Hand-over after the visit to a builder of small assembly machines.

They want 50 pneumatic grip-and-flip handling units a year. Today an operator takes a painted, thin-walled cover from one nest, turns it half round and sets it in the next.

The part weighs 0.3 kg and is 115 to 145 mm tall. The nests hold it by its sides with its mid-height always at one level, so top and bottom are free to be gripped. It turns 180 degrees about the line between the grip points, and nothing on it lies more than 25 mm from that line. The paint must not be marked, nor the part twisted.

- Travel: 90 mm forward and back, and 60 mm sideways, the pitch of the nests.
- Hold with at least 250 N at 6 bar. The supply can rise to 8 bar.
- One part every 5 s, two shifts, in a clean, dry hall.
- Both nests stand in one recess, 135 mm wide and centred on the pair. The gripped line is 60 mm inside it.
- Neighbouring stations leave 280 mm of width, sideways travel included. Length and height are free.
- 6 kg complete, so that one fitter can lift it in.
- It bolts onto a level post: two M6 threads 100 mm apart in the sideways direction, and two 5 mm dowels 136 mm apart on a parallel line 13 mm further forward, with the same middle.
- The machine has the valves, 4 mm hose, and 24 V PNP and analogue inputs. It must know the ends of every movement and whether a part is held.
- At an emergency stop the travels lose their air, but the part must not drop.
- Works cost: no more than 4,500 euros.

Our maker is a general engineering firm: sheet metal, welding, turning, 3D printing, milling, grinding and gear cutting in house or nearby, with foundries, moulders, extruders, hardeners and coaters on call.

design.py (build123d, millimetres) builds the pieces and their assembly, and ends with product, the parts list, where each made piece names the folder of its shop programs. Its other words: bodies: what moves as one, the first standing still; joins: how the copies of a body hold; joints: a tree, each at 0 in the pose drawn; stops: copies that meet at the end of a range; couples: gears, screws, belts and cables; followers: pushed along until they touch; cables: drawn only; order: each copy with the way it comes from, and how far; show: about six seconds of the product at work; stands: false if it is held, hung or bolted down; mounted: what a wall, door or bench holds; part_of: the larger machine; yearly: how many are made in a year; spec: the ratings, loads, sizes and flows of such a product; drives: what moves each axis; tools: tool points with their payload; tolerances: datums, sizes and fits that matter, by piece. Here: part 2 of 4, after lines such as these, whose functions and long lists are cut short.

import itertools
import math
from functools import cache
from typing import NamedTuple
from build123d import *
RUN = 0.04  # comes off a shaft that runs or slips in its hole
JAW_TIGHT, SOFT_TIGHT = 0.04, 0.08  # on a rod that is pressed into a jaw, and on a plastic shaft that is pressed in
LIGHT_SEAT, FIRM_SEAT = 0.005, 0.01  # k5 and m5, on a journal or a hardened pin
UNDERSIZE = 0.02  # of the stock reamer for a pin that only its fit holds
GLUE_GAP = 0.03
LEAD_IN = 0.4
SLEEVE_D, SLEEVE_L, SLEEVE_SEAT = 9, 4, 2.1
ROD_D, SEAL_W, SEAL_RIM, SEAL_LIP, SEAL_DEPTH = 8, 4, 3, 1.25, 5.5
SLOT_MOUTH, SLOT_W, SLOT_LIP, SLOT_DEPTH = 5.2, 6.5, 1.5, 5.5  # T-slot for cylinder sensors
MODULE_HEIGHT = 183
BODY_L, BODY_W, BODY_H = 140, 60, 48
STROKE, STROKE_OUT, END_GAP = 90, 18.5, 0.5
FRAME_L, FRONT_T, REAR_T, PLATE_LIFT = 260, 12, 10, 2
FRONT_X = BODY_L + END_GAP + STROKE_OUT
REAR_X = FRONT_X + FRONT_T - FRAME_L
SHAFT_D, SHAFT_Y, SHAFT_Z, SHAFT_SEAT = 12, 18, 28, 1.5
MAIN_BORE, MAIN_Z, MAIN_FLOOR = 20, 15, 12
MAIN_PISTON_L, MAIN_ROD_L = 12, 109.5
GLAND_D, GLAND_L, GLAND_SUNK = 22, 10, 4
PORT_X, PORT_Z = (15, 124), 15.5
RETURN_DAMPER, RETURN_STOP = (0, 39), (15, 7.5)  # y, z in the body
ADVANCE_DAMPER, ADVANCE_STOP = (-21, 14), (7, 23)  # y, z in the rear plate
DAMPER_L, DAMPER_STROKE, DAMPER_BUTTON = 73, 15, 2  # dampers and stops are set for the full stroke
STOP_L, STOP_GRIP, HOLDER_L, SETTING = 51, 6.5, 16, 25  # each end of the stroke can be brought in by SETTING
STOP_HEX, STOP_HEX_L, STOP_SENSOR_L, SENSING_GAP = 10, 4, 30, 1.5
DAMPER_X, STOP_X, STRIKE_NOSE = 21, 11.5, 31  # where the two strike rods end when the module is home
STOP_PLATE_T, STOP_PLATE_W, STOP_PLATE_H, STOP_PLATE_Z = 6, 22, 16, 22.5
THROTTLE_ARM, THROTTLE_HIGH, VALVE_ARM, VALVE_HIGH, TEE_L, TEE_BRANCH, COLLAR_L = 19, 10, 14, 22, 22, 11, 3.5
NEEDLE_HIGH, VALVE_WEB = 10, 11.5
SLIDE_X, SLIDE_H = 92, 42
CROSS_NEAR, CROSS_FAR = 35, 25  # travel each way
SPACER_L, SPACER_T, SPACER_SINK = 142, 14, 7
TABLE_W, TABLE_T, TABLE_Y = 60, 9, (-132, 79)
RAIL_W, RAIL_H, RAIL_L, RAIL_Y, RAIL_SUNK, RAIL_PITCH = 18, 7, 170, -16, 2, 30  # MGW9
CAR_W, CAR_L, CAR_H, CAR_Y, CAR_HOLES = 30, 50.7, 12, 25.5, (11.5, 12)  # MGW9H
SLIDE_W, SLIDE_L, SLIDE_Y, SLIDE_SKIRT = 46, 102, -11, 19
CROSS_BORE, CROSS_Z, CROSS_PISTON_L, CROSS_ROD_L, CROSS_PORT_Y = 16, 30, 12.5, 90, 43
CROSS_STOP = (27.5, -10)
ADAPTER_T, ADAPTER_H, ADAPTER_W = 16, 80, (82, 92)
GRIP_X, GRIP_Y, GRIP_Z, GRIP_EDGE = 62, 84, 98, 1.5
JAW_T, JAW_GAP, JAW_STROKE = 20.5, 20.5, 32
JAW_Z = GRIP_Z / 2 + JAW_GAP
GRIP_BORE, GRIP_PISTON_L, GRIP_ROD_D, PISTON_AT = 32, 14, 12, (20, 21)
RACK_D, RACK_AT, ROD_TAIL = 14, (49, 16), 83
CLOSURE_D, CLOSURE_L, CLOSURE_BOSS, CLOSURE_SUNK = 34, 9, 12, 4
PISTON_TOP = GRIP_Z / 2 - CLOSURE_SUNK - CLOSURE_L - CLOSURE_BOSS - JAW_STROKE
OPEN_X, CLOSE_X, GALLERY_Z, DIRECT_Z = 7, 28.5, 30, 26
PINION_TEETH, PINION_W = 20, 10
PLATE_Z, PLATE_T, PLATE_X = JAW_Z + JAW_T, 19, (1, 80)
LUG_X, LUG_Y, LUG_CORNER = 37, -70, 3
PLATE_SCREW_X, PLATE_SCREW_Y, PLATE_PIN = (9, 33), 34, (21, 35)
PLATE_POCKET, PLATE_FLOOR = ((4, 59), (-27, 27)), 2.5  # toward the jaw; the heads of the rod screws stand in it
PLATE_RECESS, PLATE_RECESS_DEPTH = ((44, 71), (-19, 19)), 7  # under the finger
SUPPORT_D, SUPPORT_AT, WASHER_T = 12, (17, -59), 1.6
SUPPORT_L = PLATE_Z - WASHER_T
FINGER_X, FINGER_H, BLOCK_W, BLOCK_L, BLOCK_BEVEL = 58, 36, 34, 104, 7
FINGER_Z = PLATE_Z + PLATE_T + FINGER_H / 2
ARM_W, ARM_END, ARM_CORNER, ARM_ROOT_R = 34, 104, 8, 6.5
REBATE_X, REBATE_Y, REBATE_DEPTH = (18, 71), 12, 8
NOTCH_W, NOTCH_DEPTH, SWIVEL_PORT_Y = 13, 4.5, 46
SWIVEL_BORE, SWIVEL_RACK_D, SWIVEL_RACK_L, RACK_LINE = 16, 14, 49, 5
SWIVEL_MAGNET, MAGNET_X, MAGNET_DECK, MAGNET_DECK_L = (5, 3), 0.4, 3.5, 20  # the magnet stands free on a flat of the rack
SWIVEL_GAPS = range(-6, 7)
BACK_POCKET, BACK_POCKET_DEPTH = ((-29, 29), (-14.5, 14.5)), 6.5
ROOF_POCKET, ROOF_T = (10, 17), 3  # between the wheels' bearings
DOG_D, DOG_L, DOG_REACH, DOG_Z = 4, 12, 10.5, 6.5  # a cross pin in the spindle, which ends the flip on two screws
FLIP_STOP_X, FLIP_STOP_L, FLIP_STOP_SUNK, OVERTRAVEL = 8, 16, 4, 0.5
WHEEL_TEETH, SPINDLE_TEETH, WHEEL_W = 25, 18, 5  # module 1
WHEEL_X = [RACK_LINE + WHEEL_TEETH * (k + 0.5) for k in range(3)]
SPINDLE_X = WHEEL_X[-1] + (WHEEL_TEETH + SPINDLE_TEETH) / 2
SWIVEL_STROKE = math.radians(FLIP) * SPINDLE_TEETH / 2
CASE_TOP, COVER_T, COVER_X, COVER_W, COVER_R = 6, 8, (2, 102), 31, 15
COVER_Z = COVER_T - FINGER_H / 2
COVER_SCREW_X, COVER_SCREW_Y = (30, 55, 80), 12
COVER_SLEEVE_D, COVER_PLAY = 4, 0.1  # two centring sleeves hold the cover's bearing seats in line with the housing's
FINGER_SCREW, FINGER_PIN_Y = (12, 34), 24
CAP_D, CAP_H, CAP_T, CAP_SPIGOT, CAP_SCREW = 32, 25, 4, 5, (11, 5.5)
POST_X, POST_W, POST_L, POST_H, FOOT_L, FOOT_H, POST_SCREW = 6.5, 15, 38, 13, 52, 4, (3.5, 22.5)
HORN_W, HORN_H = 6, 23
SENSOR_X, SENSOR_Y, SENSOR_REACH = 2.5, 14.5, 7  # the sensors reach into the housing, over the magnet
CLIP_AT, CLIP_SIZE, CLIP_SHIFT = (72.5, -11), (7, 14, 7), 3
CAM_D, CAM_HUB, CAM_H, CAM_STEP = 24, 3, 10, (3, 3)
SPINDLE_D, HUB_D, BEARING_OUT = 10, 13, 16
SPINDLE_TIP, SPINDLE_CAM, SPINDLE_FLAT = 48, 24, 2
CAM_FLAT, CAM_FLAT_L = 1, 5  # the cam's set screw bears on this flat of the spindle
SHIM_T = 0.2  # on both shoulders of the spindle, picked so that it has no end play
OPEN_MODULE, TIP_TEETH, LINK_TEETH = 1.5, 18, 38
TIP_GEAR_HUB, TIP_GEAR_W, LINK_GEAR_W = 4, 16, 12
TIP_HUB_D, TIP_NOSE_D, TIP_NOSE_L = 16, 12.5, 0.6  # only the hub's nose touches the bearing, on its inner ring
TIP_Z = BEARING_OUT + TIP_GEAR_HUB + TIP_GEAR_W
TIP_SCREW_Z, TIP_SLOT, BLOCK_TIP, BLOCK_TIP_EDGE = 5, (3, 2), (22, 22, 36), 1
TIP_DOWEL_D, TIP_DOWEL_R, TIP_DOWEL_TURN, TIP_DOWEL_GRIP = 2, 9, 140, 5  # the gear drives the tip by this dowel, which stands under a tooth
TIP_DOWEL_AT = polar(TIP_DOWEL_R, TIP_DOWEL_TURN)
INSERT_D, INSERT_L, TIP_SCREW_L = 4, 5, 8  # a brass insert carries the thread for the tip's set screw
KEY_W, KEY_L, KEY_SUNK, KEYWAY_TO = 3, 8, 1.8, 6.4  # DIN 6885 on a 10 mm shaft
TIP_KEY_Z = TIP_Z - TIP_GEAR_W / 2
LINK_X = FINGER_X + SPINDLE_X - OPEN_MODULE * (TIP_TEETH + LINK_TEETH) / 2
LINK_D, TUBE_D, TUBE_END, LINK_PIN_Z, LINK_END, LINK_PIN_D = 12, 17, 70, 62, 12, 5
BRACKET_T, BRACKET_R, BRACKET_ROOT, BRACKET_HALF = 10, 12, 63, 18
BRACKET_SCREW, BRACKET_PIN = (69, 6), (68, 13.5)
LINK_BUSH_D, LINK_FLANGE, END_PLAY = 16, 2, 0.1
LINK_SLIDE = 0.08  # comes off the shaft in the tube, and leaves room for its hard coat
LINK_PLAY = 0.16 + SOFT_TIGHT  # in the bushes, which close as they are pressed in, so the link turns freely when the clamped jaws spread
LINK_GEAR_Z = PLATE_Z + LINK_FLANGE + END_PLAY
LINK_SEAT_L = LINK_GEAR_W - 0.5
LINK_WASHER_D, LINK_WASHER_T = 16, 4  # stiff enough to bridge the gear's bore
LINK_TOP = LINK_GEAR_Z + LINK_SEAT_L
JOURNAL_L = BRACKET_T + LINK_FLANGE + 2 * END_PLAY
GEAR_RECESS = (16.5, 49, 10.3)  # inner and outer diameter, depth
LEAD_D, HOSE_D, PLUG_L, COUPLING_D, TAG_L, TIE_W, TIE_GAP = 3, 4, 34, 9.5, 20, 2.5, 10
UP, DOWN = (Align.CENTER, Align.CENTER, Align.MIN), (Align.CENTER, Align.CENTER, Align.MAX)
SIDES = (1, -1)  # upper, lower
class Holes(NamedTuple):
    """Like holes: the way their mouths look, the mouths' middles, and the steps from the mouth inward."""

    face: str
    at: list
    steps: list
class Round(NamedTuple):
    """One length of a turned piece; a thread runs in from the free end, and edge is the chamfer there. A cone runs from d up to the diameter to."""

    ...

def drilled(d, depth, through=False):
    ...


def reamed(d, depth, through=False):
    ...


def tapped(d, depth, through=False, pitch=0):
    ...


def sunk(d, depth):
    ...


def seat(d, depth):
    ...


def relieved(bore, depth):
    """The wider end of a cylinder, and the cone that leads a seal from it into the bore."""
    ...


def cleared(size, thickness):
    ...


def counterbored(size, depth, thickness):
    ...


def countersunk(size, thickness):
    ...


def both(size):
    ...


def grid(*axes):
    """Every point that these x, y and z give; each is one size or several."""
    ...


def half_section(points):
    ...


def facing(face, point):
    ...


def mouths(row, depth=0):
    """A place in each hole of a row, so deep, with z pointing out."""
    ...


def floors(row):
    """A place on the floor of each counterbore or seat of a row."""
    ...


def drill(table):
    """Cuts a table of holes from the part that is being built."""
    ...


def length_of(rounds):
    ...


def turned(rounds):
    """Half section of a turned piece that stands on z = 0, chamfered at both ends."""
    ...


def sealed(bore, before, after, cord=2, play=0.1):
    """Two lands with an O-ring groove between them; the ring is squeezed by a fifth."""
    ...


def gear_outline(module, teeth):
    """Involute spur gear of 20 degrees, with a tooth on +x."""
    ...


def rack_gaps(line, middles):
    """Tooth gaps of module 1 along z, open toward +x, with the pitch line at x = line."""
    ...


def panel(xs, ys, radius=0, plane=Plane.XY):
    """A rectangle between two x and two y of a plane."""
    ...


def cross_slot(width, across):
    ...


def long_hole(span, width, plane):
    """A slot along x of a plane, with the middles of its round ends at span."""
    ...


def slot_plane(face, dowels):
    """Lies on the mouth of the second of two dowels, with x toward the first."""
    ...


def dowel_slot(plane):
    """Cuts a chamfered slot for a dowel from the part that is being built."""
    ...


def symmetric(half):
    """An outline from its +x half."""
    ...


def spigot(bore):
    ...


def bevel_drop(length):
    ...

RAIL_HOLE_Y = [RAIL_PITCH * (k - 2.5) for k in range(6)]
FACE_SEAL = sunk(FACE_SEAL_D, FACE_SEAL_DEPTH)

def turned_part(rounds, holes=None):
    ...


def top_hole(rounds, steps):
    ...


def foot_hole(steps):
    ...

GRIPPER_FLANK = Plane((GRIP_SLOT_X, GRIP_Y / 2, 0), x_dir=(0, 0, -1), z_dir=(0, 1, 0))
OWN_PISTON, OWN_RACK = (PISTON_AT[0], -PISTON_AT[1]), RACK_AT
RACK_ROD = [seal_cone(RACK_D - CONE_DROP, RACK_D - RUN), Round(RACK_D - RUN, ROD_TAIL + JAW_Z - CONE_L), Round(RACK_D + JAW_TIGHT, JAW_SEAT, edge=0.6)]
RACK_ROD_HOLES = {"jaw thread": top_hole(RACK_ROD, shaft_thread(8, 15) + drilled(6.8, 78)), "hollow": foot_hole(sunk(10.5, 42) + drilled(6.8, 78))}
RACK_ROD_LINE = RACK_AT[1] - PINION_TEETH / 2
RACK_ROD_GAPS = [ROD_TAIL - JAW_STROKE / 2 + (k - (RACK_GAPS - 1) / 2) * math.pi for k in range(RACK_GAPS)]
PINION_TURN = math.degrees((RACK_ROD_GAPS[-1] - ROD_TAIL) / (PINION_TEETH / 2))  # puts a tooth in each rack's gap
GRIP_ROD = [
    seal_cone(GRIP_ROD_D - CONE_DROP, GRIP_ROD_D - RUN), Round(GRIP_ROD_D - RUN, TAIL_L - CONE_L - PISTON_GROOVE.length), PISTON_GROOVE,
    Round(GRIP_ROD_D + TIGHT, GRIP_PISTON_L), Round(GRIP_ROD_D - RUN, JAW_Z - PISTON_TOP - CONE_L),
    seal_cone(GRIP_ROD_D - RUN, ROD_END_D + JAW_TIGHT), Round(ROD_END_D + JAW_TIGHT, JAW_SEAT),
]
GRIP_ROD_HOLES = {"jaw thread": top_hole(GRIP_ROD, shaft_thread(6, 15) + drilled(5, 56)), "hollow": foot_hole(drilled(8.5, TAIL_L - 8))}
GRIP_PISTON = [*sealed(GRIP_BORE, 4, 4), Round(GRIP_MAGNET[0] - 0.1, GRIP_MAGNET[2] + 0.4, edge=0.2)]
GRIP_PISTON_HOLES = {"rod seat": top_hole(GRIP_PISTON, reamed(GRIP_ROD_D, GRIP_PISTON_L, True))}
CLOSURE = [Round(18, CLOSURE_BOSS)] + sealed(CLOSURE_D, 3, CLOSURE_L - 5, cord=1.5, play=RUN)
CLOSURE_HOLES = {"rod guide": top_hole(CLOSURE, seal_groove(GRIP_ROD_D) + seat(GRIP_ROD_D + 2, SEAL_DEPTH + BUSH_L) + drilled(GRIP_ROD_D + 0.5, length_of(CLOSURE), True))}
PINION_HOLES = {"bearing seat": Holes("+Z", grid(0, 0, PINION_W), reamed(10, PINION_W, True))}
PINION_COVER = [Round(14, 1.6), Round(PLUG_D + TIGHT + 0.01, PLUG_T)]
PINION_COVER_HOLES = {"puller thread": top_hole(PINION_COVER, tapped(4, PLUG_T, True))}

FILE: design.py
def make_rack_rod():
    with BuildPart() as rod:
        revolve(turned(RACK_ROD), Axis.Z)
        extrude(rack_gaps(RACK_ROD_LINE, RACK_ROD_GAPS), RACK_D, both=True, mode=Mode.SUBTRACT)
        drill(RACK_ROD_HOLES)
    return rod.part


def make_grip_rod():
    return turned_part(GRIP_ROD, GRIP_ROD_HOLES)


def make_grip_piston():
    return turned_part(GRIP_PISTON, GRIP_PISTON_HOLES)


def make_closure():
    return turned_part(CLOSURE, CLOSURE_HOLES)


def make_jaw_pinion():
    with BuildPart() as pinion:
        extrude(gear_outline(1, PINION_TEETH), PINION_W, dir=(0, 0, 1))
        drill(PINION_HOLES)
    return pinion.part


def make_pinion_cover():
    return turned_part(PINION_COVER, PINION_COVER_HOLES)


# ================================================================ jaw plates and support rods
def outward(side):
    return "+Z" if side > 0 else "-Z"


def jaw_plate_holes(side):
    outer, inner = outward(side), outward(-side)
    return {
        "screws": Holes(outer, grid(PLATE_SCREW_X, both(PLATE_SCREW_Y), side * PLATE_T), counterbored(6, 9, PLATE_T)),
        "jaw dowels": Holes(inner, grid(PLATE_PIN[0], both(PLATE_PIN[1]), 0), reamed(4, 5)),
        "finger screws": Holes(inner, grid([FINGER_X + x for x in both(FINGER_SCREW[0])], both(FINGER_SCREW[1]), 0), counterbored(5, 7, PLATE_T)),
        "finger dowels": Holes(outer, grid(FINGER_X + FINGER_SCREW[0], both(FINGER_PIN_Y), side * PLATE_T), reamed(4, 5)),
        "bracket threads": Holes(inner, grid(BRACKET_SCREW[0], both(BRACKET_SCREW[1]), 0), tapped(4, 8)),
        "bracket dowels": Holes(inner, grid(BRACKET_PIN[0], both(BRACKET_PIN[1]), 0), reamed(4, 5)),
        "hollows": Holes(outer, grid(FINGER_X, both(FINGER_SCREW[1]), side * PLATE_T), sunk(10, PLATE_T - PLATE_FLOOR)),
        "support bolt": Holes(outer, grid(*SUPPORT_AT, side * PLATE_T), cleared(8, PLATE_T)),
    }


def jaw_plate_outline():
    back, front = PLATE_X
    with BuildSketch() as outline:
        Polygon((back, LUG_Y), (LUG_X, LUG_Y), (LUG_X, -GRIP_Y / 2), (front, -GRIP_Y / 2), (front, GRIP_Y / 2), (back, GRIP_Y / 2), align=None)
        fillet(outline.vertices().sort_by_distance((LUG_X, -GRIP_Y / 2, 0))[0], 6.5)
        chamfer(outline.vertices().group_by(Axis.Y)[0] + outline.vertices().group_by(Axis.X)[-1], LUG_CORNER)
        with Locations((LINK_X, 0)):
            Circle(OPEN_MODULE * (LINK_TEETH / 2 + 2), mode=Mode.SUBTRACT)
    return outline.sketch


def jaw_plate_pocket():
    return panel(*PLATE_POCKET, 7)


def jaw_plate_recess():
    return panel(*PLATE_RECESS, 7)


def make_upper_jaw_plate():
    with BuildPart() as plate:
        extrude(jaw_plate_outline(), PLATE_T)
        extrude(jaw_plate_pocket(), PLATE_T - PLATE_FLOOR, mode=Mode.SUBTRACT)
        extrude(Pos(0, 0, PLATE_T) * jaw_plate_recess(), -PLATE_RECESS_DEPTH, mode=Mode.SUBTRACT)
        drill(jaw_plate_holes(1))
    return plate.part


def make_lower_jaw_plate():
    return mirror(make_upper_jaw_plate(), Plane.XY)


# The two rods only butt, as the closing stop, so they cannot bind when the clamped jaws spread.
SUPPORT_ROD = [Round(SUPPORT_D, SUPPORT_L)]
UPPER_SUPPORT_HOLES = {"bolt": top_hole(SUPPORT_ROD, tapped(8, 16) + drilled(6.8, 76))}
LOWER_SUPPORT_HOLES = UPPER_SUPPORT_HOLES | {"tommy hole": Holes("-Y", grid(0, -SUPPORT_D / 2, 24), drilled(3, SUPPORT_D, True))}


def make_upper_support_rod():
    return turned_part(SUPPORT_ROD, UPPER_SUPPORT_HOLES)


def make_lower_support_rod():
    return turned_part(SUPPORT_ROD, LOWER_SUPPORT_HOLES)


# ================================================================ swivel fingers
SWIVEL_BORE_END = FACE_SEAL + relieved(SWIVEL_BORE, 8.2)
SPINDLE_BEARING_D, SPINDLE_LIP_D = 22, 18  # two angular contact bearings 7900, face to face; the outer one takes the gripping force
COVER_SLEEVES = [(COVER_SCREW_X[-1], COVER_SCREW_Y), (COVER_SCREW_X[0], -COVER_SCREW_Y)]
COVER_SLEEVE_SEAT = reamed(COVER_SLEEVE_D, SLEEVE_SEAT) + sunk(COVER_SLEEVE_D - 0.2, SLEEVE_SEAT + 0.5)
COVER_THREAD = tapped(2.5, 8)


def wheel_seat(wider=0, deeper=0):
    return seat(11 + wider, 5 + deeper) + sunk(9, 5.6)  # bearing 685


def finger_dowels(side):
    return grid(FINGER_SCREW[0], both(FINGER_PIN_Y), -side * FINGER_H / 2)


def finger_slot(side):
    return slot_plane(outward(-side), finger_dowels(side))


def finger_holes(side):
    outer, inner, top = outward(side), outward(-side), side * FINGER_H / 2
    cap_screws = lambda y: grid(both(CAP_SCREW[0]), y, both(CAP_SCREW[1]))
    holes = {
        "cylinder": Holes("-Y", grid(0, -BLOCK_L / 2, 0), SWIVEL_BORE_END + reamed(SWIVEL_BORE, BLOCK_L, True)),
        "far end of the cylinder": Holes("+Y", grid(0, BLOCK_L / 2, 0), SWIVEL_BORE_END),
        "near cap threads": Holes("-Y", cap_screws(-BLOCK_L / 2), tapped(2.5, 6.5)),
        "far cap threads": Holes("+Y", cap_screws(BLOCK_L / 2), tapped(2.5, 6.5)),
        "wheel bearings": Holes("-Z", grid(WHEEL_X, 0, CASE_TOP), wheel_seat(wider=GLUE_GAP)),
        "spindle bearing": Holes("-Z", grid(SPINDLE_X, 0, CASE_TOP), seat(SPINDLE_BEARING_D + GLUE_GAP, BEARING_OUT - CASE_TOP)
                                 + drilled(SPINDLE_LIP_D, FINGER_H / 2 - CASE_TOP, True)),
        "cover threads": Holes("-Z", [p for p in grid(COVER_SCREW_X, both(COVER_SCREW_Y), COVER_Z) if p[:2] not in COVER_SLEEVES], COVER_THREAD),
        "sleeve seats": Holes("-Z", [(x, y, COVER_Z) for x, y in COVER_SLEEVES], COVER_SLEEVE_SEAT + COVER_THREAD),
        "air ports": Holes(outer, grid(0, both(SWIVEL_PORT_Y), top - side * NOTCH_DEPTH), tapped(5, 4.8) + drilled(4.2, 8)),
        "bracket threads": Holes(outer, grid(POST_SCREW[0], both(POST_SCREW[1]), top), tapped(3, 7)),
        "sensor ways": Holes(outer, grid(SENSOR_X, both(SENSOR_Y), top), sunk(5.2, SENSOR_REACH + 0.5)),
        "mounting threads": Holes(inner, grid(both(FINGER_SCREW[0]), both(FINGER_SCREW[1]), -top), tapped(5, 9.5)),
        "dowel": Holes(inner, finger_dowels(side)[:1], reamed(4, 5.5)),
        "flip stops": Holes("+Y", grid([SPINDLE_X + x for x in both(FLIP_STOP_X)], ARM_W / 2, DOG_Z), sunk(9, FLIP_STOP_SUNK) + tapped(3, ARM_W / 2 - DOG_D)),
        "hollows": Holes(inner, grid(0, both(FINGER_PIN_Y), -top), sunk(16, 7.5)),
    }
    if side > 0:
        holes["holder thread"] = Holes(outer, grid(*CLIP_AT, top), tapped(2.5, 5))
    return holes


def finger_outline():
    half = BLOCK_W / 2
    with BuildSketch() as outline:
        Rectangle(BLOCK_W, BLOCK_L)
        Rectangle(ARM_END, ARM_W, align=(Align.MIN, Align.CENTER))
        chamfer(outline.vertices().group_by(Axis.X)[-1], ARM_CORNER)
        fillet([v for v in outline.vertices() if abs(v.X - half) < 1 and abs(v.Y) < ARM_W], ARM_ROOT_R)
    return outline.sketch


def finger_rebates():
    return [panel(REBATE_X, (s * REBATE_Y, s * (REBATE_Y + 16)), 4.5) for s in SIDES]


def port_notches():
    return [panel(both(NOTCH_W / 2), (s * (SWIVEL_PORT_Y - NOTCH_W / 2), s * (BLOCK_L / 2 + 6)), 4.5) for s in SIDES]


def cover_outline(play=0):
    return panel((COVER_X[0] + play, COVER_X[1] - play), both(COVER_W / 2 - play), COVER_R - play)


def gear_case():
    with BuildSketch() as case:
        with Locations(*grid(WHEEL_X, 0)):
            Circle(WHEEL_TEETH / 2 + 1.7)
        with Locations((SPINDLE_X, 0)):
            Circle(SPINDLE_BEARING_D / 2 + 1)
        fillet([v for v in case.vertices() if abs(v.Y) > 1], 2)
    return case.sketch


def back_pocket():
    return panel(*BACK_POCKET, 6.5, Plane.YZ)


def roof_pockets():
    return [panel([x + half for half in both(ROOF_POCKET[0] / 2)], both(ROOF_POCKET[1] / 2), 4.5) for x in COVER_SCREW_X[:2]]


def finger_housing(side):
    top, end = FINGER_H / 2, BLOCK_L / 2
    with BuildPart() as housing:
        extrude(finger_outline(), top, both=True)
        with BuildSketch(Plane.YZ):
            Polygon((end - BLOCK_BEVEL, top), (end, top - bevel_drop(BLOCK_BEVEL)), (end, top), align=None)
            mirror(about=Plane.YZ)
            mirror(about=Plane.XZ)
        extrude(amount=BLOCK_W, both=True, mode=Mode.SUBTRACT)
        for rebate in finger_rebates():
            extrude(Pos(0, 0, top) * rebate, -REBATE_DEPTH, mode=Mode.SUBTRACT)
        for notch in port_notches():
            extrude(Pos(0, 0, side * top) * notch, -side * NOTCH_DEPTH, mode=Mode.SUBTRACT)
        extrude(Pos(0, 0, -top) * cover_outline(), COVER_T, mode=Mode.SUBTRACT)
        extrude(Pos(0, 0, -top) * gear_case(), top + CASE_TOP, mode=Mode.SUBTRACT)
        for pocket in roof_pockets():
            extrude(Pos(0, 0, -top) * pocket, FINGER_H - ROOF_T, mode=Mode.SUBTRACT)
        extrude(Pos(-BLOCK_W / 2, 0, 0) * back_pocket(), BACK_POCKET_DEPTH, mode=Mode.SUBTRACT)
        drill(finger_holes(side))
        dowel_slot(finger_slot(side))
    return housing.part


def make_upper_finger_housing():
    return finger_housing(1)


def make_lower_finger_housing():
    return finger_housing(-1)


GEAR_COVER_HOLES = {
    "wheel bearings": Holes("+Z", grid(WHEEL_X, 0, 0), wheel_seat(deeper=END_PLAY)),
    "spindle bearing": Holes("+Z", grid(SPINDLE_X, 0, 0), seat(SPINDLE_BEARING_D, BEARING_OUT + COVER_Z) + drilled(SPINDLE_LIP_D, COVER_T, True)),
    "sleeve seats": Holes("+Z", [(x, y, 0) for x, y in COVER_SLEEVES], COVER_SLEEVE_SEAT),
    "screws": Holes("-Z", grid(COVER_SCREW_X, both(COVER_SCREW_Y), -COVER_T), counterbored(2.5, 3, COVER_T)),
    "holder thread": Holes("-Z", grid(*CLIP_AT, -COVER_T), tapped(2.5, 5)),
}


def make_gear_cover():
    with BuildPart() as cover:
        extrude(cover_outline(COVER_PLAY), -COVER_T)
        drill(GEAR_COVER_HOLES)
    return cover.part


END_CAP_HOLES = {
    "screws": Holes("+Z", grid(both(CAP_SCREW[0]), both(CAP_SCREW[1]), CAP_T), counterbored(2.5, 1.5, CAP_T)),
    "stop screw": Holes("+Z", grid(0, 0, CAP_T), tapped(8, CAP_T + CAP_SPIGOT, True)),
}


def cap_outline():
    with BuildSketch() as outline:
        Circle(CAP_D / 2)
        Rectangle(2 * CAP_D, CAP_H, mode=Mode.INTERSECT)
    return outline.sketch


def make_end_cap():
    with BuildPart() as cap:
        extrude(cap_outline(), CAP_T)
        extrude(spigot(SWIVEL_BORE), -CAP_SPIGOT)
        chamfer(cap.edges().sort_by(Axis.Z)[0], LEAD_IN)
        drill(END_CAP_HOLES)
    return cap.part


# An acetal piston is pressed into each end of the rack from its own end of the bore, so no seal crosses the window for the wheel.
# The pistons' lands are the rack's guides: its steel stays 1 mm clear of the bore.
SWIVEL_PISTON = [Round(8 + SOFT_TIGHT, 4), *sealed(SWIVEL_BORE, 2.2, 1.5), Round(10, 1.2)]
SWIVEL_RACK = [Round(SWIVEL_RACK_D, SWIVEL_RACK_L)]
SWIVEL_RACK_GAPS = [SWIVEL_RACK_L / 2 + k * math.pi for k in SWIVEL_GAPS]
PISTON_SEAT = sunk(8, 4.2) + drilled(5.5, 13)
SWIVEL_RACK_HOLES = {
    "near piston": foot_hole(PISTON_SEAT),
    "far piston": top_hole(SWIVEL_RACK, PISTON_SEAT),
    "upper magnet": Holes("-Y", grid(MAGNET_X, -MAGNET_DECK, SWIVEL_RACK_L / 2), sunk(SWIVEL_MAGNET[0] + 0.1, 0.5)),
    "lower magnet": Holes("+Y", grid(MAGNET_X, MAGNET_DECK, SWIVEL_RACK_L / 2), sunk(SWIVEL_MAGNET[0] + 0.1, 0.5)),
}


def magnet_deck():
    return panel(both(SWIVEL_RACK_D), [(SWIVEL_RACK_L + z) / 2 for z in both(MAGNET_DECK_L)], 5.5, Plane.XZ)


def rack_flat():
    return panel(both(SWIVEL_BORE / 2 + 4), (-7, SWIVEL_RACK_L + 7), 5.5, Plane.YZ)


def make_swivel_rack():
    with BuildPart() as rack:
        revolve(turned(SWIVEL_RACK), Axis.Z)
        extrude(Pos(RACK_LINE + 1, 0, 0) * rack_flat(), SWIVEL_BORE, mode=Mode.SUBTRACT)
        extrude(rack_gaps(RACK_LINE, SWIVEL_RACK_GAPS), SWIVEL_BORE, both=True, mode=Mode.SUBTRACT)
        for side in SIDES:
            extrude(Pos(0, side * MAGNET_DECK, 0) * magnet_deck(), SWIVEL_BORE, dir=(0, side, 0), mode=Mode.SUBTRACT)
        drill(SWIVEL_RACK_HOLES)
    return rack.part


def make_swivel_piston():
    return turned_part(SWIVEL_PISTON)


JOURNAL, WHEEL_HUB_D = Round(5 + LIGHT_SEAT, 4.8), 6.6  # bearing 685
TRAIN_WHEEL = [JOURNAL, Round(WHEEL_HUB_D, -COVER_Z - WHEEL_W / 2), Round(WHEEL_TEETH + 2, WHEEL_W), Round(WHEEL_HUB_D, CASE_TOP - WHEEL_W / 2), JOURNAL]
SPINDLE_SIDE = [Round(SPINDLE_D + FIRM_SEAT, BEARING_OUT + COVER_Z + SHIM_T), Round(HUB_D, -COVER_Z - SHIM_T - WHEEL_W / 2)]  # bearing 7900
SPINDLE = [Round(SPINDLE_D - RUN, SPINDLE_CAM - BEARING_OUT), *SPINDLE_SIDE, Round(SPINDLE_TEETH + 2, WHEEL_W), *SPINDLE_SIDE[::-1], Round(SPINDLE_D - RUN, SPINDLE_TIP - BEARING_OUT)]
SPINDLE_FLAT_L = 6
DOG_SEAT = reamed(DOG_D - UNDERSIZE, HUB_D / 2 + DOG_L - DOG_REACH)
SPINDLE_HOLES = {
    "upper dog": Holes("-Y", grid(0, -HUB_D / 2, SPINDLE_CAM - DOG_Z), DOG_SEAT),
    "lower dog": Holes("+Y", grid(0, HUB_D / 2, SPINDLE_CAM + DOG_Z), DOG_SEAT),
}
WEB_HOLES = [(place.position.X, place.position.Y, length_of(TRAIN_WHEEL[:3])) for place in PolarLocations(6.7, 5)]
TRAIN_WHEEL_HOLES = {"web": Holes("+Z", WEB_HOLES, drilled(5.5, WHEEL_W, True))}


def toothed_from(rounds):
    """Where the largest length of a pinion shaft begins."""
    return length_of(rounds[: rounds.index(max(rounds))])


def key_slot(z):
    """Keyseat on +x of a 10 mm shaft, drawn on its floor."""
    with BuildSketch(Plane.YZ.offset(SPINDLE_D / 2 - KEY_SUNK)) as slot:
        with Locations((0, z)):
            SlotOverall(KEY_L, KEY_W, rotation=90)
    return slot.sketch


def pinion_shaft(rounds, teeth):
    """Adds a turned shaft with teeth of module 1 on its largest length to the part that is being built."""
    revolve(turned([r._replace(d=min(r.d, teeth - 4)) for r in rounds]), Axis.Z)
    extrude(Pos(0, 0, toothed_from(rounds)) * gear_outline(1, teeth), WHEEL_W, dir=(0, 0, 1))


def make_train_wheel():
    with BuildPart() as wheel:
        pinion_shaft(TRAIN_WHEEL, WHEEL_TEETH)
        drill(TRAIN_WHEEL_HOLES)
    return wheel.part


def make_spindle():
    with BuildPart() as spindle:
        pinion_shaft(SPINDLE, SPINDLE_TEETH)
        extrude(key_slot(SPINDLE_CAM + TIP_KEY_Z), KEY_W, mode=Mode.SUBTRACT)
        with Locations((SPINDLE_D / 2 - SPINDLE_FLAT, 0, SPINDLE_CAM + TIP_Z + TIP_SCREW_Z)):
            Box(2, SPINDLE_D, SPINDLE_FLAT_L, align=(Align.MIN, Align.CENTER, Align.CENTER), mode=Mode.SUBTRACT)
        with Locations((SPINDLE_D / 2 - CAM_FLAT, 0, 0)):
            Box(CAM_FLAT, SPINDLE_D, CAM_FLAT_L, align=(Align.MIN, Align.CENTER, Align.MIN), mode=Mode.SUBTRACT)
        drill(SPINDLE_HOLES)
    return spindle.part


def keyway(length):
    Box(KEYWAY_TO, KEY_W, length, align=(Align.MIN, Align.CENTER, Align.MIN), mode=Mode.SUBTRACT)


TIP_GEAR = [Round(TIP_NOSE_D, TIP_NOSE_L, edge=0), Round(TIP_HUB_D, TIP_GEAR_HUB - TIP_NOSE_L, edge=0), Round(OPEN_MODULE * (TIP_TEETH + 2), TIP_GEAR_W, edge=0)]
TIP_GEAR_HOLES = {
    "bore": top_hole(TIP_GEAR, reamed(SPINDLE_D, length_of(TIP_GEAR), True)),
    "dowel": Holes("+Z", grid(*TIP_DOWEL_AT, length_of(TIP_GEAR)), reamed(TIP_DOWEL_D, TIP_DOWEL_GRIP)),
}
LINK_GEAR = [Round(OPEN_MODULE * (LINK_TEETH + 2), LINK_GEAR_W, edge=0)]
LINK_GEAR_HOLES = {"bore": top_hole(LINK_GEAR, reamed(SPINDLE_D, LINK_GEAR_W, True))}


def make_tip_gear():
    with BuildPart() as gear:
        revolve(turned(TIP_GEAR[:-1]), Axis.Z)
        extrude(Pos(0, 0, TIP_GEAR_HUB) * gear_outline(OPEN_MODULE, TIP_TEETH), TIP_GEAR_W, dir=(0, 0, 1))
        drill(TIP_GEAR_HOLES)
        keyway(length_of(TIP_GEAR))
    return gear.part


def make_link_gear():
    with BuildPart() as gear:
        extrude(gear_outline(OPEN_MODULE, LINK_TEETH), LINK_GEAR_W, dir=(0, 0, 1))
        with BuildSketch():
            Circle(GEAR_RECESS[1] / 2)
            Circle(GEAR_RECESS[0] / 2, mode=Mode.SUBTRACT)
        extrude(amount=GEAR_RECESS[2], mode=Mode.SUBTRACT)
        drill(LINK_GEAR_HOLES)
        keyway(LINK_GEAR_W)
    return gear.part


def tip_holes(half):
    return {
        "spindle seat": foot_hole(reamed(SPINDLE_D, SPINDLE_TIP - TIP_Z + 0.5)),
        "insert": Holes("+X", grid(half, 0, TIP_SCREW_Z), drilled(INSERT_D, half - 4, True)),
        "dowel": Holes("-Z", grid(*TIP_DOWEL_AT, 0), reamed(TIP_DOWEL_D, 7.5)),
    }


ROUND_TIP = [Round(27, 10), Round(22, 18), Round(16, 16)]
ROUND_TIP_HOLES, BLOCK_TIP_HOLES = tip_holes(ROUND_TIP[0].d / 2), tip_holes(BLOCK_TIP[0] / 2)


def make_round_tip():
    with BuildPart() as tip:
        revolve(turned(ROUND_TIP), Axis.Z)
        extrude(Pos(0, 0, length_of(ROUND_TIP)) * cross_slot(TIP_SLOT[0], ROUND_TIP[-1].d), -TIP_SLOT[1], mode=Mode.SUBTRACT)
        drill(ROUND_TIP_HOLES)
    return tip.part


def block_tip_outline():
    return panel(both(BLOCK_TIP[0] / 2), both(BLOCK_TIP[1] / 2), 2)


def make_block_tip():
    with BuildPart() as tip:
        extrude(block_tip_outline(), BLOCK_TIP[2])
        chamfer(tip.edges().group_by(Axis.Z)[-1], BLOCK_TIP_EDGE)
        drill(BLOCK_TIP_HOLES)
    return tip.part


SWITCH_CAM = [Round(HUB_D + 0.6, CAM_HUB), Round(CAM_D, CAM_H)]
SWITCH_CAM_HOLES = {
    "spindle seat": foot_hole(seat(SPINDLE_D, SPINDLE_CAM - BEARING_OUT + 0.5)),
    "set screw": Holes("+X", grid(CAM_D / 2, 0, CAM_HUB + 2.7), tapped(3, CAM_D / 2 - 3)),
}


def cam_step():
    return panel(both(CAM_D / 2 + 5), (-CAM_D / 2 - 3, -CAM_STEP[0]), 4.5)


def make_switch_cam():
    with BuildPart() as cam:
        revolve(turned(SWITCH_CAM), Axis.Z)
        extrude(Pos(0, 0, length_of(SWITCH_CAM)) * cam_step(), -CAM_STEP[1], mode=Mode.SUBTRACT)
        drill(SWITCH_CAM_HOLES)
    return cam.part


SWITCH_HOLDER_HOLES = {
    "screw": Holes("+Z", grid(0, 0, CLIP_SIZE[2] / 2), cleared(2.5, CLIP_SIZE[2])),
    "switch screw": Holes("-X", grid(-CLIP_SIZE[0] / 2, 2 * CLIP_SHIFT, 0), tapped(2.5, CLIP_SIZE[0], True)),
}


def holder_outline():
    return panel(both(CLIP_SIZE[0] / 2), [CLIP_SHIFT + y for y in both(CLIP_SIZE[1] / 2)], 1)


def make_switch_holder():
    with BuildPart() as holder:
        extrude(holder_outline(), CLIP_SIZE[2] / 2, both=True)
        drill(SWITCH_HOLDER_HOLES)
    return holder.part


SENSOR_BRACKET_HOLES = {
    "screws": Holes("+Z", grid(POST_SCREW[0] - POST_X, both(POST_SCREW[1]), FOOT_H), cleared(3, FOOT_H)),
    "sensors": Holes("+Z", grid(SENSOR_X - POST_X, both(SENSOR_Y), POST_H), tapped(5, POST_H, True, pitch=0.5)),
    "horn screw": Holes("+Y", grid((POST_W - HORN_W) / 2, FOOT_L / 2, HORN_H - HORN_W / 2), tapped(3, (FOOT_L - POST_L) / 2, True)),
    "hollow": foot_hole(sunk(12, POST_H - 2)),
}


def foot_outline():
    return panel(both(POST_W / 2), both(FOOT_L / 2))


def horn_outline():
    return panel((POST_W / 2 - HORN_W, POST_W / 2), (POST_L / 2, FOOT_L / 2))


def post_outline():
    x, y = POST_W / 2, POST_L / 2
    with BuildSketch() as outline:
        Polygon((-x, -y), (x, -y), (x, FOOT_L / 2), (x - HORN_W, FOOT_L / 2), (x - HORN_W, y), (-x, y), align=None)
        fillet(outline.vertices().sort_by_distance((x - HORN_W, y, 0))[0], 4.2)
    return outline.sketch


def make_sensor_bracket():
    with BuildPart() as bracket:
        extrude(foot_outline(), FOOT_H)
        extrude(post_outline(), POST_H)
        extrude(horn_outline(), HORN_H)
        drill(SENSOR_BRACKET_HOLES)
    return bracket.part


# ================================================================ link between the fingers
BRACKET_DOWELS = grid(BRACKET_PIN[0] - LINK_X, both(BRACKET_PIN[1]), 0)
BRACKET_SLOT = slot_plane("+Z", BRACKET_DOWELS)
LINK_BRACKET_HOLES = {
    "bush seat": Holes("+Z", grid(0, 0, 0), reamed(LINK_BUSH_D, BRACKET_T, True)),
    "screws": Holes("-Z", grid(BRACKET_SCREW[0] - LINK_X, both(BRACKET_SCREW[1]), -BRACKET_T), counterbored(4, 4.5, BRACKET_T)),
    "dowel": Holes("+Z", BRACKET_DOWELS[:1], reamed(4, 5.5)),
}


def bracket_outline():
    root = BRACKET_ROOT - LINK_X
    with BuildSketch() as outline:
        Polygon((root, 0), (0, 0), (0, BRACKET_R), (root + 22, BRACKET_R), (root + 10, BRACKET_HALF), (root, BRACKET_HALF), align=None)
        fillet([v for v in outline.vertices() if root + 1 < v.X < -1], 8)
        mirror(about=Plane.XZ)
        Circle(BRACKET_R)
    return outline.sketch


def make_link_bracket():
    with BuildPart() as bracket:
        extrude(bracket_outline(), BRACKET_T, dir=(0, 0, -1))
        drill(LINK_BRACKET_HOLES)
        dowel_slot(BRACKET_SLOT)
    return bracket.part


LINK_BUSH = [Round(LINK_BUSH_D + 4, LINK_FLANGE), Round(LINK_BUSH_D + SOFT_TIGHT, BRACKET_T)]
LINK_BUSH_HOLES = {"bore": top_hole(LINK_BUSH, reamed(LINK_D, length_of(LINK_BUSH), True))}
LINK_JOURNAL = [Round(SPINDLE_D - RUN, LINK_SEAT_L), Round(LINK_D - LINK_PLAY, JOURNAL_L)]
LINK_TUBE = [*LINK_JOURNAL, Round(TUBE_D, LINK_GEAR_Z - JOURNAL_L + TUBE_END)]
LINK_TUBE_HOLES = {
    "gear screw": foot_hole(tapped(4, 9)),
    "bore": top_hole(LINK_TUBE, reamed(LINK_D, TUBE_END + LINK_END + 3) + drilled(LINK_D - 0.2, 135)),
    "cross pin": Holes("+X", grid(TUBE_D / 2, 0, LINK_TOP + LINK_PIN_Z), reamed(LINK_PIN_D - UNDERSIZE, TUBE_D, True)),
}
CLIP_GROOVE = Round(9, 1.15)  # DIN 6799
LINK_SHAFT = [*LINK_JOURNAL, CLIP_GROOVE, Round(LINK_D - LINK_SLIDE, LINK_GEAR_Z - JOURNAL_L - CLIP_GROOVE.length + LINK_END)]
LINK_SHAFT_HOLES = {"gear screw": foot_hole(tapped(4, 9)), "vent": top_hole(LINK_SHAFT, drilled(4, 9))}
LINK_SLOT_W = LINK_PIN_D + 0.06  # for a solid ground pin, ISO 8734
LINK_SLOT_Z = (LINK_TOP - LINK_PIN_Z - 1, LINK_TOP - LINK_PIN_Z + 2 * JAW_STROKE + 1)


def make_link_bush():
    return turned_part(LINK_BUSH, LINK_BUSH_HOLES)


def make_link_tube():
    with BuildPart() as tube:
        revolve(turned(LINK_TUBE), Axis.Z)
        extrude(key_slot(LINK_SEAT_L / 2), KEY_W, mode=Mode.SUBTRACT)
        drill(LINK_TUBE_HOLES)
    return tube.part


def link_slot():
    with BuildSketch(Plane.YZ) as slot:
        with Locations((0, sum(LINK_SLOT_Z) / 2)):
            SlotCenterToCenter(LINK_SLOT_Z[1] - LINK_SLOT_Z[0], LINK_SLOT_W, rotation=90)
    return slot.sketch


def make_link_shaft():
    with BuildPart() as shaft:
        revolve(turned(LINK_SHAFT), Axis.Z)
        extrude(key_slot(LINK_SEAT_L / 2), KEY_W, mode=Mode.SUBTRACT)
        extrude(link_slot(), LINK_D, both=True, mode=Mode.SUBTRACT)
        drill(LINK_SHAFT_HOLES)
    return shaft.part


# ================================================================ bought parts
CAP_HEAD = {2.5: (4.5, 2), 3: (5.5, 2.5), 4: (7, 3), 5: (8.5, 4), 6: (10, 5), 8: (13, 6)}  # ISO 4762: head, key
BEARINGS = {"685": (5, 6.9, 11, 5), "7900": (10, 13.8, 22, 6)}  # bore, inner ring, outside, width


def hexagon(flats, z=0):
    with BuildSketch(Plane.XY.offset(z)) as sketch:
        RegularPolygon(flats / 2, 6, major_radius=False)
    return sketch.sketch


@cache
def make_cap_screw(size, length):
    head, key = CAP_HEAD[size]
    with BuildPart() as screw:
        Cylinder(head / 2, size, align=UP)
        Cylinder(size / 2, length, align=DOWN)
        chamfer([screw.edges().sort_by(Axis.Z)[k] for k in (0, -1)], size / 10)
        extrude(hexagon(key, size), -0.55 * size, mode=Mode.SUBTRACT)
    return screw.part


@cache
def make_sunk_screw(size, length):
    with BuildPart() as screw:
        revolve(half_section([(0, -length), (size / 2, -length), (size / 2, -0.62 * size), (1.12 * size, 0), (0, 0)]), Axis.Z)
        extrude(hexagon(size * 2 / 3), -0.44 * size, mode=Mode.SUBTRACT)
    return screw.part


@cache
def make_button_screw(size, length):
    with BuildPart() as screw:
        Cylinder(0.95 * size, 0.55 * size, align=UP)
        fillet(screw.edges().sort_by(Axis.Z)[-1], 0.45 * size)
        Cylinder(size / 2, length, align=DOWN)
        extrude(hexagon(0.625 * size, 0.55 * size), -0.33 * size, mode=Mode.SUBTRACT)
    return screw.part

@cache
def make_set_screw(size, length):
    with BuildPart() as screw:
        Cylinder(size / 2, length, align=DOWN)
        chamfer(screw.edges().sort_by(Axis.Z)[0], min(0.12 * size, 0.6))
        extrude(hexagon(size / 2), -min(0.39 * length, size), mode=Mode.SUBTRACT)
    return screw.part


@cache
def make_hex_bolt(size, length, flats, head):
    with BuildPart() as bolt:
        extrude(hexagon(flats), head)
        revolve(turned([Round(1.14 * flats, head)]), Axis.Z, mode=Mode.INTERSECT)
        Cylinder(size / 2, length, align=DOWN)
    return bolt.part


@cache
def make_nut(size, flats, height, collar=0):
    with BuildPart() as nut:
        extrude(hexagon(flats), height)
        revolve(turned([Round(1.14 * flats, height)]), Axis.Z, mode=Mode.INTERSECT)
        if collar:
            Cylinder(0.45 * flats, height + collar, align=UP)
        Cylinder(size / 2, height + collar, align=UP, mode=Mode.SUBTRACT)
    return nut.part


@cache
def make_ring(bore, outside, height):
    with BuildPart() as ring:
        Cylinder(outside / 2, height, align=UP)
        Cylinder(bore / 2, height, align=UP, mode=Mode.SUBTRACT)
    return ring.part


@cache
def make_insert():
    with BuildPart() as insert:
        Cylinder(INSERT_D / 2, INSERT_L, align=DOWN)
        Cylinder(1.5, INSERT_L, align=DOWN, mode=Mode.SUBTRACT)
    return insert.part


@cache
def make_end_washer():
    rounds = [Round(LINK_WASHER_D, LINK_WASHER_T)]
    return turned_part(rounds, {"screw": top_hole(rounds, countersunk(4, LINK_WASHER_T))})


def make_inner_ring(number):
    bore, middle, _, width = BEARINGS[number]
    return make_ring(bore, middle, width)


def make_outer_ring(number):
    _, middle, outside, width = BEARINGS[number]
    return make_ring(middle + 0.06, outside, width)


@cache
def make_pin(d, length):
    return turned_part([Round(d, length, edge=min(d / 10, LEAD_IN))])


@cache
def make_key():
    with BuildPart() as key:
        extrude(key_slot(0), KEY_W)
    return key.part


@cache
def make_o_ring(bore, cord):
    with BuildPart() as ring:
        Torus((bore + cord) / 2, cord / 2)
    return ring.part


@cache
def make_rod_seal(rod, width=SEAL_W):
    r, lip, rim = rod / 2, 0.45, (rod / 2 + SEAL_RIM) * 1.025  # the rim is oversize, and grips its seat
    with BuildPart() as seal:
        revolve(half_section([(r + 0.3, 0), (rim, 0), (rim, width), (r + 0.3, width), (r - lip, width - 1), (r - lip, 1)]), Axis.Z)
    return seal.part


@cache
def make_circlip(bore, outside, thickness, gap):
    with BuildPart() as clip:
        with BuildSketch():
            Circle(outside / 2)
            Circle(bore / 2, mode=Mode.SUBTRACT)
            Rectangle(outside, gap, align=(Align.MIN, Align.CENTER), mode=Mode.SUBTRACT)
        extrude(amount=thickness)
    return clip.part


RAIL_HOLES = {"screws": Holes("+Z", grid(0, RAIL_HOLE_Y, RAIL_H), counterbored(3, 4.5, RAIL_H))}
CARRIAGE_HOLES = {"threads": Holes("+Z", grid(both(CAR_HOLES[0]), both(CAR_HOLES[1]), CAR_H), tapped(3, 3))}


def rail_section(play=0):
    x = RAIL_W / 2 + play
    with BuildSketch(Plane.XZ) as section:
        Polygon(*symmetric([(x, 0), (x, 3.4), (x - 0.9, 4.3), (x, 5.2), (x, RAIL_H + play)]), align=None)
    return section.sketch


def make_rail():
    with BuildPart() as rail:
        extrude(rail_section(), RAIL_L / 2, both=True)
        drill(RAIL_HOLES)
    return rail.part


@cache
def make_carriage():
    with BuildPart() as carriage:
        extrude(panel(both(CAR_W / 2), (2.9, CAR_H), plane=Plane.XZ), CAR_L / 2, both=True)
        extrude(rail_section(RUN), CAR_L, both=True, mode=Mode.SUBTRACT)
        drill(CARRIAGE_HOLES)
    return carriage.part


@cache
def make_damper(size, length, stroke):
    """Threaded body of a hydraulic damper; its nose is at z = 0."""
    with BuildPart() as damper:
        Cylinder(size / 2, length - 0.7 * size, align=DOWN)
        extrude(hexagon(0.85 * size), -length)
        Cylinder(size / 7 + RUN, stroke + 8.05, align=DOWN, mode=Mode.SUBTRACT)
    return damper.part


@cache
def make_plunger(size, stroke):
    with BuildPart() as plunger:
        revolve(Pos(0, 0, -7) * turned([Round(size * 2 / 7, stroke + 7.5), Round(size * 2 / 7 + 2, DAMPER_BUTTON - 0.5)]), Axis.Z)
    return plunger.part


@cache
def make_stop_screw():
    """Its tip is at z = 0."""
    with BuildPart() as screw:
        revolve(turned([Round(6, 1), Round(8, STOP_L - 1)]), Axis.Z)
        extrude(hexagon(STOP_HEX, STOP_L - STOP_GRIP), -STOP_HEX_L)
    return screw.part


HOLDER_HOLES = {"thread": foot_hole(tapped(8, STOP_GRIP + SENSING_GAP, pitch=1) + drilled(6.5, HOLDER_L, True))}


@cache
def make_sensor_holder():
    return turned_part([Round(11, HOLDER_L)], HOLDER_HOLES)


@cache
def make_stop_sensor():
    rounds = [Round(6.5, STOP_SENSOR_L - 7), Round(8, 7)]
    return turned_part(rounds, {"socket": top_hole(rounds, sunk(5.5, 5))})


def air_way(length):
    """The bore of a fitting, from the end of its M5 stud."""
    with Locations((0, 0, -FITTING_STUD)):
        Cylinder(1.25, length + FITTING_STUD, align=UP, mode=Mode.SUBTRACT)


def arm(d, high, span, mode=Mode.ADD):
    """A round length along x, so high over the port."""
    with Locations(facing("+X", (span[0], 0, high))):
        Cylinder(d / 2, span[1] - span[0], align=UP, mode=mode)


FITTING_STUD = 3.5


@cache
def make_throttle():
    with BuildPart() as stem:
        revolve(Pos(0, 0, -FITTING_STUD) * turned([Round(5, FITTING_STUD), Round(7, 18), Round(3, 3), Round(6.5, 4)]), Axis.Z)
        extrude(hexagon(8), THROTTLE_HIGH - 5)
        extrude(hexagon(8, THROTTLE_HIGH + 5), 2.5)
        air_way(THROTTLE_HIGH + 2)
        arm(2, THROTTLE_HIGH, (0, 5), Mode.SUBTRACT)
    return stem.part


@cache
def make_throttle_elbow():
    with BuildPart() as elbow:
        with Locations((0, 0, THROTTLE_HIGH)):
            Cylinder(5, 10)
        arm(9, THROTTLE_HIGH, (0, THROTTLE_ARM))
        Cylinder(3.5, 2 * THROTTLE_HIGH, align=UP, mode=Mode.SUBTRACT)
        arm(2.5, THROTTLE_HIGH, (0, THROTTLE_ARM), Mode.SUBTRACT)
        arm(HOSE_D, THROTTLE_HIGH, (THROTTLE_ARM - 8, THROTTLE_ARM), Mode.SUBTRACT)
    return elbow.part


@cache
def make_release_ring():
    with BuildPart() as ring:
        Cylinder(5, COLLAR_L, align=UP)
        fillet(ring.edges().sort_by(Axis.Z)[-1], 1)
        Cylinder(HOSE_D / 2 + 0.1, COLLAR_L, align=UP, mode=Mode.SUBTRACT)
    return ring.part


def make_check_valve():
    needle = turned_part([Round(7.5, 13, edge=0), Round(8.5, 3), Round(4, 4), Round(6.5, 4)])  # sleeve, lock ring, stem and knob of its throttle
    with BuildPart() as valve:
        revolve(Pos(0, 0, -FITTING_STUD) * turned([Round(5, FITTING_STUD), Round(9, 3), Round(13, 27), Round(10, 4)]), Axis.Z)
        extrude(long_hole((NEEDLE_HIGH, VALVE_HIGH), VALVE_WEB, Plane((0, 0, 0), x_dir=(0, 0, 1), z_dir=(1, 0, 0))), VALVE_ARM)
        with Locations(facing("+X", (VALVE_ARM, 0, NEEDLE_HIGH))):
            add(needle)
        air_way(VALVE_HIGH + 2)
        arm(2, VALVE_HIGH, (0, VALVE_ARM), Mode.SUBTRACT)
    return valve.part


def make_tee():
    """Head of the check valve: the branch is its inlet, and the end its pilot port."""
    with BuildPart() as tee:
        Cylinder(4.75, TEE_L, align=UP)
        extrude(hexagon(10), 4)
        arm(9, TEE_L / 2, (0, TEE_BRANCH))
        Cylinder(HOSE_D / 2 + 0.5, TEE_L / 2 + 3, align=UP, mode=Mode.SUBTRACT)
        with Locations((0, 0, TEE_L)):
            Cylinder(HOSE_D / 2, 6, align=DOWN, mode=Mode.SUBTRACT)
        arm(HOSE_D, TEE_L / 2, (0, TEE_BRANCH), Mode.SUBTRACT)
    return tee.part


@cache
def make_push_fitting():
    with BuildPart() as fitting:
        revolve(Pos(0, 0, -FITTING_STUD) * turned([Round(5, FITTING_STUD), Round(8, 7), Round(6, 1), Round(7.5, 1.2)]), Axis.Z)
        air_way(2)
        with Locations((0, 0, 2)):
            Cylinder(HOSE_D / 2, 8, align=UP, mode=Mode.SUBTRACT)
    return fitting.part


SLOT_SENSOR_H = SLOT_DEPTH - 0.3
SLOT_SENSOR_HOLES = {"set screw": Holes("+Z", grid(0, 0, 0), tapped(3, SLOT_SENSOR_H, True))}


@cache
def make_slot_sensor(length):
    """Its top is at z = 0; a set screw lifts it against the lips of the slot."""
    with BuildPart() as sensor:
        extrude(panel(both(length / 2), both(SLOT_MOUTH / 2 - 0.1), 1), -SLOT_LIP)
        extrude(Pos(0, 0, -SLOT_LIP) * panel(both(length / 2), both(SLOT_W / 2 - 0.1), 1), SLOT_LIP - SLOT_SENSOR_H)
        drill(SLOT_SENSOR_HOLES)
    return sensor.part


@cache
def make_barrel_sensor(length):
    with BuildPart() as sensor:
        Cylinder(2.5, length, align=DOWN)
        extrude(hexagon(7), 2)
    return sensor.part


@cache
def make_plug_grip():
    with BuildPart() as grip:
        revolve(half_section([(0, 0), (2.5, 0), (4.5, 7), (4.5, PLUG_L - 11), (0, PLUG_L - 11)]), Axis.Z)
    return grip.part


@cache
def make_plug_nut():
    """M8 coupling with three pins, which key it."""
    with BuildPart() as nut:
        revolve(turned([Round(COUPLING_D, 6), Round(8, 5)]), Axis.Z)
        with Locations((0, 0, 6)):
            Cylinder(3, 5, align=UP, mode=Mode.SUBTRACT)
            with Locations((1.7, 0), (-1.7, 0), (0, 1.7)):
                Cylinder(0.5, 4, align=UP)
    return nut.part


@cache
def make_tag():
    with BuildPart() as tag:
        extrude(panel(both(2.75), both(2.25), 1), TAG_L)
        Cylinder(LEAD_D / 2, TAG_L, align=UP, mode=Mode.SUBTRACT)
    return tag.part


@cache
def make_cable_tie(leads):
    width = leads * LEAD_D + 0.2
    with BuildPart() as tie:
        with BuildSketch():
            SlotOverall(width + 2, LEAD_D + 2)
            with Locations((-width / 2 - 2.4, 0)):
                Rectangle(4.5, 4.5)
            SlotOverall(width, LEAD_D, mode=Mode.SUBTRACT)
        extrude(amount=TIE_W)
    return tie.part


# ================================================================ places
MODULE = Pos(0, 0, MODULE_HEIGHT)
SLIDE = MODULE * Pos(SLIDE_X, 0, -SPACER_T - SLIDE_H)
END_PLATE, ANCHOR = (SLIDE * Pos(0, y, 0) for y in TABLE_Y)
RAIL = SLIDE * Pos(0, RAIL_Y, TABLE_T - RAIL_SUNK)
SLIDE_BODY = SLIDE * Pos(0, SLIDE_Y, CROSS_Z)
LIDS = [SLIDE_BODY * Rot(0, 0, turn) * Pos(0, -SLIDE_L / 2, 0) * Rot(90, 0, 0) for turn in (0, 180)]
CROSS_PISTON_AT = ANCHOR * facing("+Y", (0, -CROSS_ROD_L - CROSS_PISTON_L, CROSS_Z))
CROSS_REACH = (SLIDE_Y - SLIDE_L / 2 - TABLE_Y[0] - CROSS_NEAR, TABLE_Y[1] - SLIDE_Y - SLIDE_L / 2 - CROSS_FAR)  # stop tips beyond the body
CROSS_STOP_L = (35, 16)
CROSS_STOPS = [lid * Pos(*CROSS_STOP, reach - long) * Rot(180, 0, 0) for lid, reach, long in zip(LIDS, CROSS_REACH, CROSS_STOP_L)]
BUFFERS = [lid * Pos(-CROSS_STOP[0], CROSS_STOP[1], reach - DAMPER_BUTTON) for lid, reach in zip(LIDS, CROSS_REACH)]
FRONT, REAR = MODULE * Pos(FRONT_X, 0, 0), MODULE * Pos(REAR_X, 0, 0)
STOP_PLATE = MODULE * Pos(0, 0, STOP_PLATE_Z)
MAIN_PISTON_AT = FRONT * facing("+X", (-MAIN_ROD_L - MAIN_PISTON_L, 0, MAIN_Z))
GLAND_AT = MODULE * facing("+X", (BODY_L - GLAND_SUNK - GLAND_L, 0, MAIN_Z))
TO_GO = STROKE - STROKE_OUT
DAMPERS = [MODULE * facing("+X", (x - DAMPER_BUTTON, *at)) for x, at in ((DAMPER_X, RETURN_DAMPER), (-TO_GO, ADVANCE_DAMPER))]
STOPS = [MODULE * facing("-X", (x, *at)) for x, at in ((STOP_X, RETURN_STOP), (-TO_GO - STOP_PLATE_T, ADVANCE_STOP))]
ADAPTERS = [FRONT * Pos(FRONT_T + k * ADAPTER_T, 0, SHAFT_Z) for k in range(2)]
HEAD = ADAPTERS[1] * Pos(ADAPTER_T, 0, 0)
HALVES = [HEAD, HEAD * Rot(180, 0, 0)]
JAWS = [half * Pos(0, 0, JAW_Z) for half in HALVES]
GRIP_PISTONS = [half * Pos(*OWN_PISTON, PISTON_TOP - GRIP_PISTON_L) for half in HALVES]
CLOSURES = [half * Pos(PISTON_AT[0], y, GRIP_Z / 2 - CLOSURE_SUNK) for half in HALVES for y in both(PISTON_AT[1])]  # their outer faces
RACK_GUIDES = [half * Pos(RACK_AT[0], y, GRIP_Z / 2) for half in HALVES for y in both(RACK_AT[1])]
PINION = HEAD * Plane.YZ.location * Pos(0, 0, RACK_AT[0] - PINION_W / 2) * Rot(0, 0, PINION_TURN)
PLATES = [HEAD * Pos(0, 0, side * PLATE_Z) for side in SIDES]
SUPPORTS = [HEAD * Pos(*SUPPORT_AT, 0) * Rot(0, turn, 0) for turn in (0, 180)]
FINGERS = [HEAD * Pos(FINGER_X, 0, side * FINGER_Z) for side in SIDES]
COVERS = [finger * Pos(0, 0, COVER_Z) for finger in FINGERS]
CAPS = [finger * Rot(0, 0, turn) * Pos(0, -BLOCK_L / 2, 0) * Rot(90, 0, 0) for finger in FINGERS for turn in (0, 180)]
SWIVEL_STOP_L = 35  # these screws stand clear of the pistons, so the air keeps all flanks and the dog pressed home; turned in, they shorten the flip
SWIVEL_STOP_OUT = (SWIVEL_RACK_L + SWIVEL_STROKE - BLOCK_L) / 2 + length_of(SWIVEL_PISTON[1:]) + OVERTRAVEL + SWIVEL_STOP_L
SWIVEL_RACKS = [finger * Pos(0, -(SWIVEL_RACK_L + SWIVEL_STROKE) / 2, 0) * Rot(-90, 0, 0) for finger in FINGERS]
SWIVEL_PISTONS = [rack * mouths(SWIVEL_RACK_HOLES[f"{end} piston"], SWIVEL_PISTON[0].length)[0] for rack in SWIVEL_RACKS for end in ("near", "far")]
WHEELS = [finger * Pos(x, 0, COVER_Z - JOURNAL.length) for finger in FINGERS for x in WHEEL_X]
WHEEL_BEARINGS = [finger * Pos(x, 0, z) for finger in FINGERS for z in (CASE_TOP, COVER_Z - 5) for x in WHEEL_X]
SPINDLE_BEARINGS = [finger * Pos(SPINDLE_X, 0, z) for finger in FINGERS for z in (-COVER_Z, -BEARING_OUT)]
SPINDLES = [finger * Plane((SPINDLE_X, 0, 0), x_dir=(0, 1, 0), z_dir=(0, 0, -side)).location for finger, side in zip(FINGERS, SIDES)]  # z toward the tip
TIP_SCREWS = [spindle * facing("+X", (SPINDLE_D / 2 - SPINDLE_FLAT + TIP_SCREW_L, 0, TIP_Z + TIP_SCREW_Z)) for spindle in SPINDLES]
FLIP_STOPS = [finger * facing("+Y", (SPINDLE_X + x, DOG_D / 2 + FLIP_STOP_L, DOG_Z)) for finger in FINGERS for x in both(FLIP_STOP_X)]
FLIP_NUTS = [finger * place for finger, side in zip(FINGERS, SIDES) for place in floors(finger_holes(side)["flip stops"])]
CAMS = [spindle * Rot(180, 0, 0) * Pos(0, 0, BEARING_OUT) for spindle in SPINDLES]
POSTS = [half * Pos(FINGER_X + POST_X, 0, FINGER_Z + FINGER_H / 2) for half in HALVES]
CLIPS = [finger * Pos(*CLIP_AT, side * (FINGER_H + CLIP_SIZE[2]) / 2) for finger, side in zip(FINGERS, SIDES)]
BRACKETS = [half * Pos(LINK_X, 0, PLATE_Z) for half in HALVES]
LINK = HEAD * Pos(LINK_X, 0, 0)
LINK_ENDS = [LINK * Rot(turn, 0, 0) * Pos(0, 0, -LINK_TOP) for turn in (180, 0)]  # z toward the middle
LINK_CAPS = [end * Rot(180, 0, 0) * Pos(0, 0, LINK_GEAR_W - LINK_SEAT_L) for end in LINK_ENDS]
THROTTLES = [SLIDE_BODY * Rot(0, 0, turn) * Plane((-SLIDE_W / 2, -CROSS_PORT_Y, 0), x_dir=(0, 1, 0), z_dir=(-1, 0, 0)).location for turn in (0, 180)]
THROTTLES += [MODULE * Plane((x, BODY_W / 2, PORT_Z), x_dir=(way, 0, 0), z_dir=(0, 1, 0)).location for x, way in zip(PORT_X, SIDES)]
THROTTLE_RINGS = [place * facing("+X", (THROTTLE_ARM, 0, THROTTLE_HIGH)) for place in THROTTLES]
VALVE = HEAD * Plane((CLOSE_X, GRIP_Y / 2, -GALLERY_Z), x_dir=(-1, 0, 0), z_dir=(0, 1, 0)).location  # in the gripper's closing port, its arm toward the module
TEE = VALVE * Plane((VALVE_ARM, 0, VALVE_HIGH), x_dir=(0, 1, 0), z_dir=(1, 0, 0)).location * Rot(0, 0, 20)
TEE_RINGS = [TEE * Pos(0, 0, TEE_L), TEE * facing("+X", (TEE_BRANCH, 0, TEE_L / 2))]
GRIP_MAGNET_AT = GRIP_PISTONS[1] * Pos(0, 0, length_of(GRIP_PISTON[:-1]))
GRIP_SWITCH_AT = HEAD * GRIPPER_FLANK.location * Pos(PISTON_TOP - GRIP_PISTON[-1].length / 2 + JAW_STROKE / 2, 0, 0)  # at the middle of the magnet's way
